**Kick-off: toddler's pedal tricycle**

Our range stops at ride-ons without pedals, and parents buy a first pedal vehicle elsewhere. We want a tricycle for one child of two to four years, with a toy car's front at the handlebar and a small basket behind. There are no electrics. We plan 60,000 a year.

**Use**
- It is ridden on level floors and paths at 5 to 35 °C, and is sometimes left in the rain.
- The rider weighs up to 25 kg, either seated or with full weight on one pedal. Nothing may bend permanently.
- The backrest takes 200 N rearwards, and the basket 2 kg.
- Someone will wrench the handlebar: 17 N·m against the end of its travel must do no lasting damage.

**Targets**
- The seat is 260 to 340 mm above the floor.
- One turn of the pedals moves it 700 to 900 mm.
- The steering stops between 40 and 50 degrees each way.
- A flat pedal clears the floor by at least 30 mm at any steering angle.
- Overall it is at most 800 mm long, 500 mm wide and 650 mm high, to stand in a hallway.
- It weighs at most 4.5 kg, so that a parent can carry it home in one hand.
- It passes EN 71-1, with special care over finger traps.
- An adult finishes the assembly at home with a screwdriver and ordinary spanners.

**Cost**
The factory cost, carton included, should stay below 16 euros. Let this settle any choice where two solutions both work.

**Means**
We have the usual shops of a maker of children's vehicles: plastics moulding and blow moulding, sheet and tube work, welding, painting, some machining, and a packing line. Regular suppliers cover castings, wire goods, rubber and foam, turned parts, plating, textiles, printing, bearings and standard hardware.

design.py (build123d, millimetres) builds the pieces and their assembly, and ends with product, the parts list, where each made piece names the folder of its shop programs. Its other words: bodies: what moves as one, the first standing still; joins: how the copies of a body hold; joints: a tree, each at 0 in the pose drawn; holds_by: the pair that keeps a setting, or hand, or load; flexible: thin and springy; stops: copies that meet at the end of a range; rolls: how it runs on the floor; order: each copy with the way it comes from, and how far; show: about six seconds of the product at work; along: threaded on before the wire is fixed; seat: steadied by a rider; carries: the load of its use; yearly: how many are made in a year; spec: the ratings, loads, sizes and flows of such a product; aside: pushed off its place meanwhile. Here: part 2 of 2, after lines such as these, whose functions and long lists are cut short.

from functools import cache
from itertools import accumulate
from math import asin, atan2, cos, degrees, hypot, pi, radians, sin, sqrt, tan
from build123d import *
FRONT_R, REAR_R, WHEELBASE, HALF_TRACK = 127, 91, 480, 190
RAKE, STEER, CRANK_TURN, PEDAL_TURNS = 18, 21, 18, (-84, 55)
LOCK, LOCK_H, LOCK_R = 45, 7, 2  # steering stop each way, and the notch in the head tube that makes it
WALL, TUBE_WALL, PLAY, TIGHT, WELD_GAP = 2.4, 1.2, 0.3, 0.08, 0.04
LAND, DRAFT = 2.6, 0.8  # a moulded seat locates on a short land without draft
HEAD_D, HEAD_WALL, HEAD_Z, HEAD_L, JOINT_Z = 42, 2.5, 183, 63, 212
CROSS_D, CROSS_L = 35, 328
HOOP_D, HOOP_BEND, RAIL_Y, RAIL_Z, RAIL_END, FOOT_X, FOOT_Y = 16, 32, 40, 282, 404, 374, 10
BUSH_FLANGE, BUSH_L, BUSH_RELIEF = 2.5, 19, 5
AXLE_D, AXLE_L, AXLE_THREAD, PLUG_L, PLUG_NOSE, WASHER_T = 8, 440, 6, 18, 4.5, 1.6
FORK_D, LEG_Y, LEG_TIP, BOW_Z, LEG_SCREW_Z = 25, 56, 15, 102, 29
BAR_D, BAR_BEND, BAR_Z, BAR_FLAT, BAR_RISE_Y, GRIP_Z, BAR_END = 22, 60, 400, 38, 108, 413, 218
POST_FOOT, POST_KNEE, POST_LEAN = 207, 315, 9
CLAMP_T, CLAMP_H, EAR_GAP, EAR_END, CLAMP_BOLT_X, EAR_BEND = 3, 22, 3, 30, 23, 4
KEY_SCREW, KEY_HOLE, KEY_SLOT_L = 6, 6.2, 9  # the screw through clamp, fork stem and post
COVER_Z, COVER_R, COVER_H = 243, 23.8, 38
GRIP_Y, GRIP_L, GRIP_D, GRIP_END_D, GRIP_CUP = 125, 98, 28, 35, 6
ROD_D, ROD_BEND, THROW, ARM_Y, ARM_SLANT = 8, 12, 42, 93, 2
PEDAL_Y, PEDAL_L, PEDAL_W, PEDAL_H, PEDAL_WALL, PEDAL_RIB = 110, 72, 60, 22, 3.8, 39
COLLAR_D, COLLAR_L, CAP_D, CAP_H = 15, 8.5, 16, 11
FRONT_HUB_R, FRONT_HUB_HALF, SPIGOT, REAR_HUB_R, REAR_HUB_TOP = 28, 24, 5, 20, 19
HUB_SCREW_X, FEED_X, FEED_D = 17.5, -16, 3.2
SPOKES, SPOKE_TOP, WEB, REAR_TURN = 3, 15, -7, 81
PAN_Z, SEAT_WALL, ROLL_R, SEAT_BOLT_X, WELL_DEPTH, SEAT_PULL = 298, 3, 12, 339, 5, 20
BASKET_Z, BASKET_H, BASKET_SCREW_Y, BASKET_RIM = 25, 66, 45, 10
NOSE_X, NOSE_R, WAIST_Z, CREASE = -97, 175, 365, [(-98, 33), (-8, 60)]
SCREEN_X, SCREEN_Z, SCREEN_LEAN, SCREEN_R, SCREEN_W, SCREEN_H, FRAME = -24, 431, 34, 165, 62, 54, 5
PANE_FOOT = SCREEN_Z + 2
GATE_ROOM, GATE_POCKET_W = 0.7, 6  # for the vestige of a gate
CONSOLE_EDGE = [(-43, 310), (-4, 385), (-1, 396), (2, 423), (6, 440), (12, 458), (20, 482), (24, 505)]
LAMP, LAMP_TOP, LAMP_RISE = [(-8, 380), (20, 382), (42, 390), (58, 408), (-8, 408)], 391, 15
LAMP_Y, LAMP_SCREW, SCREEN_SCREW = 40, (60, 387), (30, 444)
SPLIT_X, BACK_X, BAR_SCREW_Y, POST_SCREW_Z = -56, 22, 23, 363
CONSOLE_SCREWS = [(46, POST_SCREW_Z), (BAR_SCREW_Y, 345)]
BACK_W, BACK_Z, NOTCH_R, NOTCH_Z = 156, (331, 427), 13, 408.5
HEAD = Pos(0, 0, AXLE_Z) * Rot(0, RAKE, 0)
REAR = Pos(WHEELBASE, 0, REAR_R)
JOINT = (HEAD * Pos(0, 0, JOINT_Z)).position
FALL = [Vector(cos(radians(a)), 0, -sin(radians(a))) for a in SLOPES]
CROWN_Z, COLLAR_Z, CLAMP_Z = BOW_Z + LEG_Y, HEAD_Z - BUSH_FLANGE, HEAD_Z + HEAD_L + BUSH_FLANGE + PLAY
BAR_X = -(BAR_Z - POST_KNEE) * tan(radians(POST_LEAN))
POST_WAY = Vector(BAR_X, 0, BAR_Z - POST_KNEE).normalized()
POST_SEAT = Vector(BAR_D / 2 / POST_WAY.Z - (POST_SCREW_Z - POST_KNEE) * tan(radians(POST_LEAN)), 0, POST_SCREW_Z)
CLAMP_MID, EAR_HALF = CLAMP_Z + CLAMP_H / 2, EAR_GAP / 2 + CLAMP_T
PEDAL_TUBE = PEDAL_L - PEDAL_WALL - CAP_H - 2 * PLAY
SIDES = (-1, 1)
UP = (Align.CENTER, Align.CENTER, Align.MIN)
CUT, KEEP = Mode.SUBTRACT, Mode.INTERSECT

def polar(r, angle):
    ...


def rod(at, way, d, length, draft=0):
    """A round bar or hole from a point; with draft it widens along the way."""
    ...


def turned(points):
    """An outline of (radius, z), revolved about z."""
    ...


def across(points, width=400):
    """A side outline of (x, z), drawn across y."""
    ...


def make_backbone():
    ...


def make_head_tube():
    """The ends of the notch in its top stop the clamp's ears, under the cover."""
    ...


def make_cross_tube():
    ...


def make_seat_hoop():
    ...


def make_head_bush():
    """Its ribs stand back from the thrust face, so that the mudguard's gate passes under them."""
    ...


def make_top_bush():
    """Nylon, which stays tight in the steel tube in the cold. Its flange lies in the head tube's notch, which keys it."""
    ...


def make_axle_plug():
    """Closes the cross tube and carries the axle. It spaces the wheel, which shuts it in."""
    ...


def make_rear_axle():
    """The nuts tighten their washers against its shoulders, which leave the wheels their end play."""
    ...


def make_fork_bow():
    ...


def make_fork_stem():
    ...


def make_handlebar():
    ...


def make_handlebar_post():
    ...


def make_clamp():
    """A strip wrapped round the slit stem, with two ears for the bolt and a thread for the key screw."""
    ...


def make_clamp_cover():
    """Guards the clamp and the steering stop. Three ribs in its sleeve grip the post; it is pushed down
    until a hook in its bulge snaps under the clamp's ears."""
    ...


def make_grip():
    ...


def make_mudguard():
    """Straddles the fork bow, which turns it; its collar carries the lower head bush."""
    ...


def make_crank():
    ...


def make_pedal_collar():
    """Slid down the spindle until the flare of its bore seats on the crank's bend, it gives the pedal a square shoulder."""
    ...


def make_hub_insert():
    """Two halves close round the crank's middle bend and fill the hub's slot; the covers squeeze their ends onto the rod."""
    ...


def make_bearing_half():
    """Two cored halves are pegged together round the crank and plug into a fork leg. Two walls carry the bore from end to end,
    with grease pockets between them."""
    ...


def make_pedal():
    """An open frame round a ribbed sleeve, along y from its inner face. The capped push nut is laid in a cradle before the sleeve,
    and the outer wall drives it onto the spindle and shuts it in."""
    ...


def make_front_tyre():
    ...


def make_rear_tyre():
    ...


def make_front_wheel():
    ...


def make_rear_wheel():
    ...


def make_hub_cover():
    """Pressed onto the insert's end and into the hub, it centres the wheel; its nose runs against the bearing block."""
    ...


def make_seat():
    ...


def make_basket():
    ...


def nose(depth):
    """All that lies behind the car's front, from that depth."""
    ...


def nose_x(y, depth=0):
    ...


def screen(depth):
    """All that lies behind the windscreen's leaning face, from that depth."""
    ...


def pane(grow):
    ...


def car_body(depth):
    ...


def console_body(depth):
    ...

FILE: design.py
def console_trim():
    """All behind the shell's rear edge, with the notches for the handlebar."""
    r, z = NOTCH_R, NOTCH_Z
    with BuildPart() as part:
        add(across([*CONSOLE_EDGE, (60, CONSOLE_EDGE[-1][1]), (60, CONSOLE_EDGE[0][1])]))
        with BuildSketch(Plane.XZ) as notch:
            Polygon((BAR_X - r, z - r + 1), (20, z - r - 1), (20, z + r + 1), (BAR_X - r, z + r - 1), align=None)
            fillet(notch.vertices().group_by(Axis.X)[0], r - 1)
        extrude(amount=200, both=True)
    return part.part

def lamp(side, grow):
    """A headlamp's outline, drawn into the corner at 45 degrees."""
    plane = Plane((nose_x(LAMP_Y) - 8, -LAMP_Y - 8, 0), x_dir=(1, -1, 0), z_dir=(-1, -1, 0))
    edge = Wire.make_polygon([plane.from_local_coords((u, z, 15)) for u, z in LAMP])
    with BuildPart() as part:
        add(Solid.extrude(Face(edge.offset_2d(grow, Kind.INTERSECTION) if grow else edge), plane.z_dir * -55))
        split(bisect_by=Plane.XZ.offset(LAMP_Y - grow))
        split(bisect_by=Plane((NOSE_X, -LAMP_Y, LAMP_TOP + grow), z_dir=(tan(radians(1.2)), *polar(1, 90 - LAMP_RISE))), keep=Keep.BOTTOM)
    return part.part if side < 0 else part.part.mirror(Plane.XZ)


def screen_x(y, z, depth=0):
    lean = radians(SCREEN_LEAN)
    return SCREEN_X + (z - SCREEN_Z) * tan(lean) + (SCREEN_R - sqrt((SCREEN_R - depth) ** 2 - y * y)) / cos(lean)


# Where the bosses of the lenses and of the windscreen end, in sockets of the shell
BOSS_D, BOSS_L, SOCKET_FLOOR = 6.4, 11, 2
LAMP_SEATS = [Vector(nose_x(LAMP_SCREW[0]) + BOSS_L, s * LAMP_SCREW[0], LAMP_SCREW[1]) for s in SIDES]
SCREEN_SEATS = [Vector(screen_x(*SCREEN_SCREW) + BOSS_L, s * SCREEN_SCREW[0], SCREEN_SCREW[1]) for s in SIDES]
JOIN_SEATS = [Vector(SPLIT_X, s * y, z) for y, z in CONSOLE_SCREWS for s in SIDES]
BAR_SEATS = [Vector(BAR_X + BAR_D / 2, s * BAR_SCREW_Y, BAR_Z) for s in SIDES] + [POST_SEAT]
FORWARD, BACKWARD = Vector(-1, 0, 0), Vector(1, 0, 0)
INTAKE = [(0, 337), (69, 339), (71, 364), (63, 363), (56, 345), (47, 348), (0, 348)]
BUMPER = [(0, 350), (51, 350), (60, 367), (72, 368), (72, 377), (41, 377), (40, 369), (30, 360), (0, 360)]
KIDNEY = [(1, 362), (28, 362), (37, 371), (37, 388), (1, 390)]
POCKET, SUNK, PROUD = 2.8, 1, 0.8


def front(points, grow=0):
    """An outline of (y, z) on the car's front and its mirror image, drawn along x."""
    with BuildPart() as part:
        with BuildSketch(Plane.YZ.offset(NOSE_X - 5)):
            Polygon(*points, align=None)
            mirror(about=Plane.YZ)
            if grow:
                offset(amount=grow)
        extrude(amount=35)
    return part.part


def layer(prism, start, end):
    """The part of a prism between two depths behind the car's front."""
    return (prism & nose(start)) - nose(end)


def bonnet():
    """The raised middle of the bonnet, between two creases from the windscreen's corners to the grille."""
    plan = Face(Wire.make_polygon([(x, s * y, LAMP_TOP + 3) for s in SIDES for x, y in CREASE[::s]]))
    return (Solid.extrude(plan, (0, 0, 60)) & car_body(-PROUD)) - [car_body(SUNK), screen(SUNK)]


def make_console_shell():
    with BuildPart() as part:
        add(console_body(0))
        add([console_body(WALL), console_trim()], mode=CUT)
        add(bonnet())
        add(layer(front(BUMPER), -2, 1))
        add(layer(front([(0, 351), (21, 351), (17, 358.5), (0, 358.5)]), -3, 0))  # number plate
        add(layer(front(BUMPER, -WALL - 0.3), 0.4, WALL + 1), mode=CUT)
        with BuildPart():  # sockets and screw bosses
            add([rod(p + BACKWARD * SOCKET_FLOOR, FORWARD, BOSS_D + 4, 22, 1) for p in LAMP_SEATS + SCREEN_SEATS])
            add([rod(p, FORWARD, 8.6, 45, DRAFT) for p in JOIN_SEATS])
            add(console_body(0.2), mode=KEEP)
        add(layer(front(INTAKE, WALL), WALL / 2, POCKET + WALL))
        add(layer(front(INTAKE), -1, POCKET), mode=CUT)
        add(layer(front([(0, 342), (46, 342), (44, 344), (0, 344)]), 0.8, POCKET + 1))
        for z in (346, 351, 356):  # louvres
            add(layer(front([(57 + (z - 346) * 0.35, z), (71, z), (71, z + 2), (58 + (z - 346) * 0.35, z + 2)]), 0.6, POCKET + 1))
        add(layer(front(KIDNEY), -1.2, 1))
        for y in range(4, 34, 4):  # grille slats
            low = 365 + max(y - 25, 0)
            add(layer(front([(y, low), (y + 2, low), (y + 2, 386), (y, 386)]), -2, 0.3), mode=CUT)
        add([lamp(s, 0.2) - car_body(SUNK) for s in SIDES], mode=CUT)
        add(pane(0.2), mode=CUT)
        with Locations((screen_x(0, PANE_FOOT, SUNK), 0, PANE_FOOT)):  # pocket under the windscreen's gate
            Box(2 * SUNK, GATE_POCKET_W, 2 * GATE_ROOM, align=(Align.MAX, Align.CENTER, Align.CENTER), mode=CUT)
        for p in LAMP_SEATS + SCREEN_SEATS:
            add([rod(p, FORWARD, BOSS_D + 0.3, 22, 1), rod(p, BACKWARD, 3.2, SOCKET_FLOOR)], mode=CUT)
        add([rod(p, FORWARD, 3.4, SPLIT_X - nose_x(p.Y, WALL + POCKET if p.Z < 350 else 0.4), -0.5) for p in JOIN_SEATS], mode=CUT)
    return part.part


def glazing(sheet, inside, seats):
    """A pane with screw bosses on its back."""
    with BuildPart() as part:
        add([rod(p, FORWARD, BOSS_D, 22, 1) for p in seats])
        add(inside, mode=KEEP)
        add(sheet)
        add([rod(p, FORWARD, 2.55, BOSS_L - 2, -0.55) for p in seats], mode=CUT)
    return part.part


def make_left_lens():
    flutes = [layer(front([(y, 383.5), (y + 1.6, 383.5), (y + 1.6, 388.5), (y, 388.5)]), -0.4 - PROUD, 0).solids().sort_by(Axis.Y)[0] for y in (43, 47, 51)]
    return glazing((lamp(-1, 0) & car_body(-PROUD)) - car_body(SUNK) + flutes, car_body(0), LAMP_SEATS[:1])


def make_right_lens():
    return make_left_lens().mirror(Plane.XZ)


def make_windscreen():
    return glazing(pane(0) & screen(-PROUD), screen(0), SCREEN_SEATS)


def back_body(depth):
    with BuildPart() as part:
        with BuildSketch(Plane.YZ.offset(BACK_X - depth)) as face:
            with Locations((0, sum(BACK_Z) / 2)):
                Rectangle(BACK_W - 2 * depth, BACK_Z[1] - BACK_Z[0] - 2 * depth)
            fillet(face.vertices().group_by(Axis.Y)[-1], 34 - depth)
            fillet(face.vertices().group_by(Axis.Y)[0], 19 - depth)
        extrude(amount=-75, taper=-1)
        fillet(part.faces().sort_by(Axis.X)[-1].edges(), 5 - depth)
    return part.part


def back_trim():
    """All ahead of the back's front edge, with the notches for the handlebar and its post."""
    with BuildPart() as part:
        add(across([(-120, 310), (-48, 310), (-12, 380), (-3, 450), (-120, 450)]))
        add(rod((BAR_X, -BACK_W, NOTCH_Z), (0, 1, 0), 2 * NOTCH_R, 2 * BACK_W))
        with BuildSketch(Plane.XY.offset(BACK_Z[0] - 10)):
            r, x = BAR_D / 2 + 1, -(BACK_Z[0] - POST_KNEE) * tan(radians(POST_LEAN))
            with Locations((x, 0)):
                Circle(r)
            Polygon((x, -r), (x, r), (-60, r + 1.5), (-60, -r - 1.5), align=None)
        extrude(amount=20)
    return part.part


def make_console_back():
    with BuildPart() as part:
        add(back_body(0))
        with BuildPart(mode=CUT):
            add(back_body(WALL))
            for y, z, width, height in [(0, POST_SCREW_Z, 200, 2), *[(s * BAR_SCREW_Y, BAR_Z, 2, 200) for s in SIDES]]:  # ribs through the wells
                with BuildSketch(Plane.YZ.offset(BACK_X - WALL)):
                    with Locations((y, z)):
                        Rectangle(width, height)
                extrude(amount=-13, taper=1, mode=CUT)
        add(back_trim(), mode=CUT)
        for p in JOIN_SEATS + BAR_SEATS:  # screw wells
            reach = 3.5 * (p in BAR_SEATS)
            add(rod(p + FORWARD * reach, BACKWARD, 12.4, BACK_X - 1 - p.X + reach, 1.2))
            add([rod(p + BACKWARD * WALL, BACKWARD, 8.6, BACK_X - p.X, 1.2), rod(p + FORWARD * 4, BACKWARD, 4.5, 7)], mode=CUT)
        add([rod((BAR_X, -BAR_FLAT, BAR_Z), (0, 1, 0), BAR_D, 2 * BAR_FLAT), rod((BAR_X, 0, BAR_Z), -POST_WAY, BAR_D, 55)], mode=CUT)
    return part.part


# ---- Bought parts, along z

def make_screw(d, length, head_d, head_h, point=0):
    with BuildPart() as part:
        shank = [(0, -length), (0.1 * d, -length), (d / 2, point - length)] if point else [(0, -length), (d / 2 - 0.6, -length), (d / 2, 0.6 - length)]
        add(turned([*shank, (d / 2, 0), (head_d / 2, 0), (head_d / 2, 0.45 * head_h), (0.3 * head_d, head_h), (0, head_h)]))
        with Locations((0, 0, head_h)):
            Box(0.45 * head_d, 0.11 * head_d, head_h, mode=CUT)
            Box(0.11 * head_d, 0.45 * head_d, head_h, mode=CUT)
    return part.part


def make_hex_bolt(d, length, flats, head_h):
    with BuildPart() as part:
        with BuildSketch():
            RegularPolygon(flats / 2, 6, major_radius=False)
        extrude(amount=head_h)
        add(turned([(0, -length), (d / 2 - 0.6, -length), (d / 2, 0.6 - length), (d / 2, 0), (0, 0)]))
    return part.part


def make_lock_nut(d, flats, hexagon, height):
    with BuildPart() as part:
        with BuildSketch():
            RegularPolygon(flats / 2, 6, major_radius=False)
        extrude(amount=hexagon)
        Cylinder(0.47 * flats, height, align=UP)
        fillet(part.edges().sort_by(Axis.Z)[-1], 0.8)
        Cylinder(d / 2, height, align=UP, mode=CUT)
    return part.part


def make_washer(bore, d, thickness):
    return turned([(bore / 2, 0), (d / 2, 0), (d / 2, thickness), (bore / 2, thickness)])


def make_push_nut():
    """A closed cap, rolled round a washer with six spring teeth. These are drawn as they are before the rod spreads them."""
    with BuildPart() as part:
        Cylinder(CAP_D / 2, CAP_H, align=UP)
        fillet(part.edges().sort_by(Axis.Z)[-1], 3)
        offset(amount=-0.4, openings=part.faces().sort_by(Axis.Z)[0])
        with BuildPart():
            add(turned([(ROD_D / 2 - 0.1, 1), (6, 0), (CAP_D / 2 - 0.2, 0), (CAP_D / 2 - 0.2, 0.3), (6, 0.3), (ROD_D / 2 - 0.1, 1.3)]))
            with PolarLocations(4, 6):
                Box(5, 0.8, 4, mode=CUT)
    return part.part


STEERED = HEAD * Rot(0, 0, STEER)
CRANK = STEERED * Rot(0, CRANK_TURN, 0)
OUTWARD = {-1: Rot(90, 0, 0), 1: Rot(-90, 0, 0)}
REARWARD = Rot(0, 90, 0)
SPINDLES = [CRANK * Pos(0, s * PEDAL_Y, s * THROW) for s in SIDES]
REAR_HUBS = [REAR * Pos(0, s * HALF_TRACK) * OUTWARD[s] * Rot(0, 0, REAR_TURN) for s in SIDES]
CLAMP_BOLT = STEERED * Pos(CLAMP_BOLT_X, 0, CLAMP_MID) * Rot(0, 30, 0)
SEAT_AT = Pos(SEAT_BOLT_X, 0, PAN_Z)
UNDER_RAILS = [Pos(SEAT_BOLT_X, s * RAIL_Y, RAIL_Z - HOOP_D / 2) * Rot(180, 0, 0) for s in SIDES]
BEHIND_LEGS = [STEERED * Pos(FORK_D / 2, s * LEG_Y, LEG_SCREW_Z) * REARWARD for s in SIDES]
HUB_ENDS = [CRANK * Pos(0, s * FRONT_HUB_HALF) * OUTWARD[s] for s in SIDES]

if __name__ == "__main__":
    insert, plug, half, pedal, grip, hub_cover = make_hub_insert(), make_axle_plug(), make_bearing_half(), make_pedal(), make_grip(), make_hub_cover()
    rear_wheel, rear_tyre, push_nut, washer = make_rear_wheel(), make_rear_tyre(), make_push_nut(), make_washer(6.4, 18, WASHER_T)

    collar, m6_nut, m5_nut = make_pedal_collar(), make_lock_nut(6, 10, 5.2, 7), make_lock_nut(5, 8, 4.7, 6.2)
    seat_bolt, leg_screw, m6_washer, m5_washer = make_screw(6, 30, 12, 4.6), make_screw(5, 35, 9.5, 3.7), make_washer(6.4, 12, 1.6), make_washer(5.3, 10, 1)
    long_screw, short_screw, small_screw = make_screw(4.2, 19, 8, 3.5, 3.4), make_screw(4.2, 16, 8, 3.5, 3.4), make_screw(2.9, 9.5, 5.5, 2.4, 2.3)
    assembly = Compound(children=[
        REAR * make_backbone(),  # Backbone-1
        HEAD * Pos(0, 0, HEAD_Z) * make_head_tube(),  # Head tube-1
        REAR * make_cross_tube(),  # Cross tube-1
        Pos(SEAT_BOLT_X, 0, RAIL_Z) * make_seat_hoop(),  # Seat hoop-1
        HEAD * Pos(0, 0, COLLAR_Z) * make_head_bush(),  # Head bush-1
        HEAD * Pos(0, 0, HEAD_Z + HEAD_L + BUSH_FLANGE) * Rot(180, 0, 0) * make_top_bush(),  # Top bush-1
        *[REAR * Pos(0, s * CROSS_L / 2) * OUTWARD[s] * plug for s in SIDES],  # Axle plug
        REAR * make_rear_axle(),  # Rear axle-1
        *[hub * rear_wheel for hub in REAR_HUBS],  # Rear wheel
        *[hub * rear_tyre for hub in REAR_HUBS],  # Rear tyre
        *[hub * Pos(0, 0, REAR_HUB_TOP + PLAY) * washer for hub in REAR_HUBS],  # Axle washer
        *[hub * Pos(0, 0, REAR_HUB_TOP + PLAY + WASHER_T) * m6_nut for hub in REAR_HUBS],  # Axle nut
        SEAT_AT * make_seat(),  # Seat-1
        *[SEAT_AT * Pos(0, s * RAIL_Y, -WELL_DEPTH) * seat_bolt for s in SIDES],  # Seat bolt
        *[at * m6_washer for at in UNDER_RAILS],  # Seat washer
        *[at * Pos(0, 0, 1.6) * m6_nut for at in UNDER_RAILS],  # Seat nut
        REAR * make_basket(),  # Basket-1
        *[REAR * Pos(0, s * BASKET_SCREW_Y, BASKET_Z + WALL) * long_screw for s in SIDES],  # Basket screw
        STEERED * make_fork_bow(),  # Fork bow-1
        STEERED * make_fork_stem(),  # Fork stem-1
        STEERED * make_mudguard(),  # Mudguard-1
        *[STEERED * Pos(0, s * LEG_Y) * Rot(0, 0, a) * half for s in SIDES for a in (0, 180)],  # Bearing half
        *[STEERED * Pos(-FORK_D / 2, s * LEG_Y, LEG_SCREW_Z) * Rot(0, -90, 0) * leg_screw for s in SIDES],  # Leg screw
        *[at * m5_washer for at in BEHIND_LEGS],  # Leg washer
        *[at * Pos(0, 0, 1) * m5_nut for at in BEHIND_LEGS],  # Leg nut
        CRANK * make_crank(),  # Crank-1
        *[CRANK * Rot(0, 0, a) * insert for a in (0, 180)],  # Hub insert
        CRANK * OUTWARD[-1] * make_front_wheel(),  # Front wheel-1
        CRANK * OUTWARD[-1] * make_front_tyre(),  # Front tyre-1
        *[at * hub_cover for at in HUB_ENDS],  # Hub cover
        *[at * Pos(HUB_SCREW_X, 0, WALL - SPIGOT) * short_screw for at in HUB_ENDS],  # Hub screw
        *[at * Rot(0, turn, 90 - 90 * s) * pedal for s, at, turn in zip(SIDES, SPINDLES, PEDAL_TURNS)],  # Pedal
        *[at * OUTWARD[s] * Pos(0, 0, PEDAL_TUBE + PLAY) * push_nut for s, at in zip(SIDES, SPINDLES)],  # Push nut
        *[at * Rot(90 - 90 * s, 0, 0) * Pos(0, -PLAY) * collar for s, at in zip(SIDES, SPINDLES)],  # Pedal collar
        STEERED * Pos(0, 0, CLAMP_MID) * make_clamp(),  # Clamp-1
        CLAMP_BOLT * OUTWARD[-1] * Pos(0, 0, EAR_HALF) * make_hex_bolt(6, 16, 10, 4),  # Clamp bolt-1
        CLAMP_BOLT * OUTWARD[1] * Pos(0, 0, EAR_HALF) * m6_nut,  # Clamp nut-1
        STEERED * Pos(-FORK_D / 2 - CLAMP_T, 0, CLAMP_MID) * Rot(0, -90, 0) * make_screw(KEY_SCREW, 8, 12, 4.6),  # Key screw-1
        STEERED * Pos(0, 0, COVER_Z) * make_clamp_cover(),  # Clamp cover-1
        STEERED * make_handlebar_post(),  # Handlebar post-1
        STEERED * Pos(BAR_X, 0, BAR_Z) * make_handlebar(),  # Handlebar-1
        *[STEERED * Pos(BAR_X, s * GRIP_Y, GRIP_Z) * OUTWARD[s] * grip for s in SIDES],  # Grip
        STEERED * make_console_shell(),  # Console shell-1
        STEERED * make_console_back(),  # Console back-1
        STEERED * make_windscreen(),  # Windscreen-1
        STEERED * make_left_lens(),  # Left lens-1
        STEERED * make_right_lens(),  # Right lens-1
        *[STEERED * Pos(p + BACKWARD * SOCKET_FLOOR) * REARWARD * small_screw for p in LAMP_SEATS + SCREEN_SEATS],  # Glazing screw
        *[STEERED * Pos(p + BACKWARD * WALL) * REARWARD * short_screw for p in JOIN_SEATS + BAR_SEATS],  # Console screw
    ])


def made(name, material, finish):
    return name, {"folder": name.lower().replace(" ", "_"), "material": material, "finish": finish}


def copies(name, count=2):
    return [f"{name}-{k + 1}" for k in range(count)]


def put(names, way=None, travel=0):
    return {"put": [names] if isinstance(names, str) else names, **({"from": way, "travel": travel} if travel else {})}


def pair(name, way, travel):
    return [put(copy, way * s, travel) for copy, s in zip(copies(name), SIDES)]


Y, Z, HANDS = Vector(0, 1, 0), Vector(0, 0, 1), ((1, "left"), (2, "right"))
AHEAD, RIGHT, AXIS = -STEERED.x_axis.direction, STEERED.y_axis.direction, STEERED.z_axis.direction
TREADS = [(at * Rot(0, turn, 0)).z_axis.direction for at, turn in zip(SPINDLES, PEDAL_TURNS)]
STEEL, YELLOW_PAINT, YELLOW, BLACK = "mild steel S235", "#d9c510 paint", "#dccb08 plastic", "#1c1d22 plastic"
product = {
    "name": "Toddler's pedal tricycle",
    "yearly": 60000,
    "pieces": dict([
        *[made(n, STEEL, YELLOW_PAINT) for n in ("Backbone", "Cross tube", "Seat hoop", "Fork bow", "Fork stem")],
        made("Head tube", "structural steel S355", YELLOW_PAINT),  # its notch takes the steering stop's load
        *[made(n, STEEL, "black paint") for n in ("Handlebar", "Handlebar post")],
        made("Crank", "steel C45", "black paint"), made("Rear axle", "steel C45", "zinc steel"), made("Clamp", "structural steel S355", "zinc steel"),
        *[made(n, "PP", YELLOW) for n in ("Mudguard", "Basket", "Console shell")],
        *[made(n, "PP", BLACK) for n in ("Seat", "Front wheel", "Rear wheel", "Hub insert", "Hub cover", "Pedal", "Clamp cover", "Console back", "Windscreen")],
        *[made(n, "HDPE", BLACK) for n in ("Head bush", "Axle plug")], *[made(n, "PA6", BLACK) for n in ("Top bush", "Bearing half", "Pedal collar")],
        *[made(n, "foam", "#26272b plastic") for n in ("Front tyre", "Rear tyre")], made("Grip", "TPE", "#c2a283 plastic"),
        *[made(n, "PC", "clear") for n in ("Left lens", "Right lens")],
        ("Axle washer", {"bought": "plain washer 6.4 x 18 x 1.6", "material": "steel", "finish": "zinc steel", "grams": 3}),
        ("Push nut", {"bought": "capped push-on retainer for 8 mm rod", "material": "spring steel", "finish": "black paint", "grams": 1.5, "flexible": True}),
        *[(n, {"bought": size}) for n, size in (
            ("Axle nut", "ISO7040 M6"), ("Seat bolt", "ISO7045 M6x30"), ("Seat washer", "ISO7089 M6"), ("Seat nut", "ISO7040 M6"),
            ("Leg screw", "ISO7045 M5x35"), ("Leg washer", "ISO7089 M5"), ("Leg nut", "ISO7040 M5"), ("Clamp bolt", "ISO4017 M6x16"), ("Clamp nut", "ISO7040 M6"),
            ("Key screw", "ISO7045 M6x8"), ("Basket screw", "TAPPING 4.2x19"), ("Console screw", "TAPPING 4.2x16"), ("Hub screw", "TAPPING 4.2x16"), ("Glazing screw", "TAPPING 2.9x9.5"))],
    ]),
    "bodies": {
        "frame": ["Backbone-1"],  # with the rear axle, though that is free to turn in its plugs
        "fork": ["Fork bow-1", "Fork stem-1", "Mudguard-1", *copies("Bearing half", 4), *copies("Leg screw"), *copies("Leg washer"), *copies("Leg nut"),
                 "Clamp-1", "Clamp bolt-1", "Clamp nut-1", "Key screw-1", "Clamp cover-1", "Handlebar post-1", "Handlebar-1", *copies("Grip"), "Console shell-1", "Console back-1",
                 "Windscreen-1", "Left lens-1", "Right lens-1", *copies("Glazing screw", 4), *copies("Console screw", 7)],
        "front wheel": ["Crank-1", "Front wheel-1", "Front tyre-1", *copies("Hub insert"), *copies("Hub cover"), *copies("Hub screw"), *copies("Pedal collar"), *copies("Push nut")],
        **{f"{side} pedal": [f"Pedal-{k}"] for k, side in HANDS},
        **{f"{side} wheel": [f"Rear wheel-{k}", f"Rear tyre-{k}"] for k, side in HANDS},
    },
    "joins": [
        *[["Backbone-1", n, "weld"] for n in ("Head tube-1", "Cross tube-1", "Seat hoop-1")],  # the hoop at its bow and at both feet
        ["Fork stem-1", "Fork bow-1", "weld"], ["Handlebar post-1", "Handlebar-1", "weld"],
        # Clamp and stem are drawn before the bolt closes the slit onto the post
        ["Clamp-1", "Fork stem-1", "clamp"], ["Fork stem-1", "Handlebar post-1", "clamp"], *[[n, "Crank-1", "clamp"] for n in copies("Push nut")],
        ["Clamp cover-1", "Clamp-1", "snap"],
        *[[n, "Head tube-1", "press"] for n in ("Head bush-1", "Top bush-1")],
        *[[f"Bearing half-{k}", f"Bearing half-{k + 1}", "press"] for k in (1, 3)],
        *[[n, other, "press"] for n in copies("Hub cover") for other in ("Front wheel-1", *copies("Hub insert"))],
        # Tyres and grips are stretched on, and drawn at their free size inside what they grip
        ["Front tyre-1", "Front wheel-1", "press"], *[[f"Rear tyre-{k}", f"Rear wheel-{k}", "press"] for k in (1, 2)], *[[n, "Handlebar-1", "press"] for n in copies("Grip")],
    ],
    "joints": [
        {"name": "steer", "type": "hinge", "on": "frame", "moves": "fork", "at": JOINT, "axis": AXIS, "range": [-LOCK - STEER, LOCK - STEER], "holds_by": "hand"},
        {"name": "crank", "type": "hinge", "on": "fork", "moves": "front wheel", "at": HEAD.position, "axis": RIGHT},
        *[{"name": f"{side} pedal", "type": "hinge", "on": "front wheel", "moves": f"{side} pedal", "at": SPINDLES[k - 1].position, "axis": RIGHT} for k, side in HANDS],
        *[{"name": f"{side} wheel", "type": "hinge", "on": "frame", "moves": f"{side} wheel", "at": REAR_HUBS[k - 1].position, "axis": Y} for k, side in HANDS],
    ],
    "stops": [{"joint": "steer", "at": s * LOCK - STEER, "between": ["Clamp-1", "Head tube-1"]} for s in SIDES],
    "rolls": {"along": [-1, 0, 0], "wheels": [["crank", "Front tyre-1"], ["left wheel", "Rear tyre-1"], ["right wheel", "Rear tyre-2"]], "driven_by": "crank"},
    "order": [
        put("Backbone-1"), put("Head tube-1", -FALL[0], 40), put("Cross tube-1", FALL[1], 40), put("Seat hoop-1", Vector(FALL[1].cross(Y)), 60),
        put("Head bush-1", -AXIS, 30), put("Top bush-1", AXIS, 35), put("Axle plug-2", Y, 30), put("Rear axle-1", Y, AXLE_L), put("Axle plug-1", -Y, 80),
        *[{"group": f"{side} wheel", "steps": [put(f"Rear wheel-{k}"), put(f"Rear tyre-{k}", Y, 60)]} for k, side in HANDS],
        put("@left wheel", -Y, 70), put("@right wheel", Y, 70), *pair("Axle washer", Y, 25), *pair("Axle nut", Y, 25),
        {"group": "front wheel", "steps": [
            put("Crank-1"), *pair("Hub insert", -CRANK.x_axis.direction, 20), {"group": "tyred wheel", "steps": [put("Front wheel-1"), put("Front tyre-1", RIGHT, 60)]},
            *[{"put": [n], "along": "Crank-1"} for n in ("@tyred wheel", *copies("Hub cover"))], *pair("Hub screw", RIGHT, 30),
            *[put(f"Bearing half-{k}", AHEAD * (-1) ** k, 130) for k in range(1, 5)]]},
        *[{"group": f"{side} pedal", "steps": [put(f"Pedal-{k}"), put(f"Push nut-{k}", TREADS[k - 1], 25)]} for k, side in HANDS],
        {"group": "fork", "steps": [
            put("Fork bow-1"), put("Fork stem-1", AXIS, 30), put("@front wheel", -AXIS, 150),
            put(copies("Leg screw"), AHEAD, 45), put(copies("Leg washer"), -AHEAD, 15), put(copies("Leg nut"), -AHEAD, 15),
            *pair("Pedal collar", RIGHT, 80), put("@left pedal", -RIGHT, 80), put("@right pedal", RIGHT, 80), put("Mudguard-1", AXIS, 170)]},
        put("@fork", -AXIS, 110),
        {"group": "clamp", "steps": [put("Clamp-1"), put("Clamp bolt-1", -RIGHT, 25), put("Clamp nut-1", RIGHT, 15)]}, put("@clamp", AXIS, 30),
        {"group": "handlebar", "steps": [put("Handlebar-1"), put("Handlebar post-1", -AXIS, 30), put("Clamp cover-1", -AXIS, 100), *pair("Grip", RIGHT, 100)]},
        put("@handlebar", AXIS, 90), {**put("Key screw-1", AHEAD, 30), "aside": {"Clamp cover-1": AXIS * 28}},  # the clamp's bolt is tightened now too, and only then is the cover snapped down
        put("Console back-1", -AHEAD, 90), put(copies("Console screw", 7)[4:], -AHEAD, 45),
        {"group": "console", "steps": [put("Console shell-1"), put(["Windscreen-1", "Left lens-1", "Right lens-1"], AHEAD, 60), put(copies("Glazing screw", 4), -AHEAD, 40)]},
        put("@console", AHEAD, 90), put(copies("Console screw", 4), -AHEAD, 100),
        put("Basket-1", Z, 40), put(copies("Basket screw"), Z, 40), put("Seat-1", Z, 40), put(copies("Seat bolt"), Z, 40),
        put(copies("Seat washer"), -Z, 20), put(copies("Seat nut"), -Z, 20),
    ],
    "show": [{"move": {"steer": -STEER}, "seconds": 1},
             {"move": {"crank": -720, "left pedal": 720, "right pedal": 720}, "seconds": 3, "steady": True},
             {"move": {"steer": -STEER - 40}, "seconds": 1}, {"move": {"steer": 0}, "seconds": 1}],
    "seat": "Seat-1",
    "carries": [{"on": ["Seat-1"], "newtons": 250}, {"on": ["Basket-1"], "newtons": 20}],
    "spec": {"size": [700, 440, 590], "grams": 4000, "loads": [
        {"on": "Pedal-1", "newtons": 250, "way": [0, 0, -1]},  # the rider stands on the low pedal
        {"on": "Seat-1", "newtons": 200, "way": [1, 0, 0], "at": [455, 0, 390]}, {"joint": "steer", "newton_metres": 17},
        {"on": "Grip-1", "newtons": 70, "way": -RIGHT}]},
}
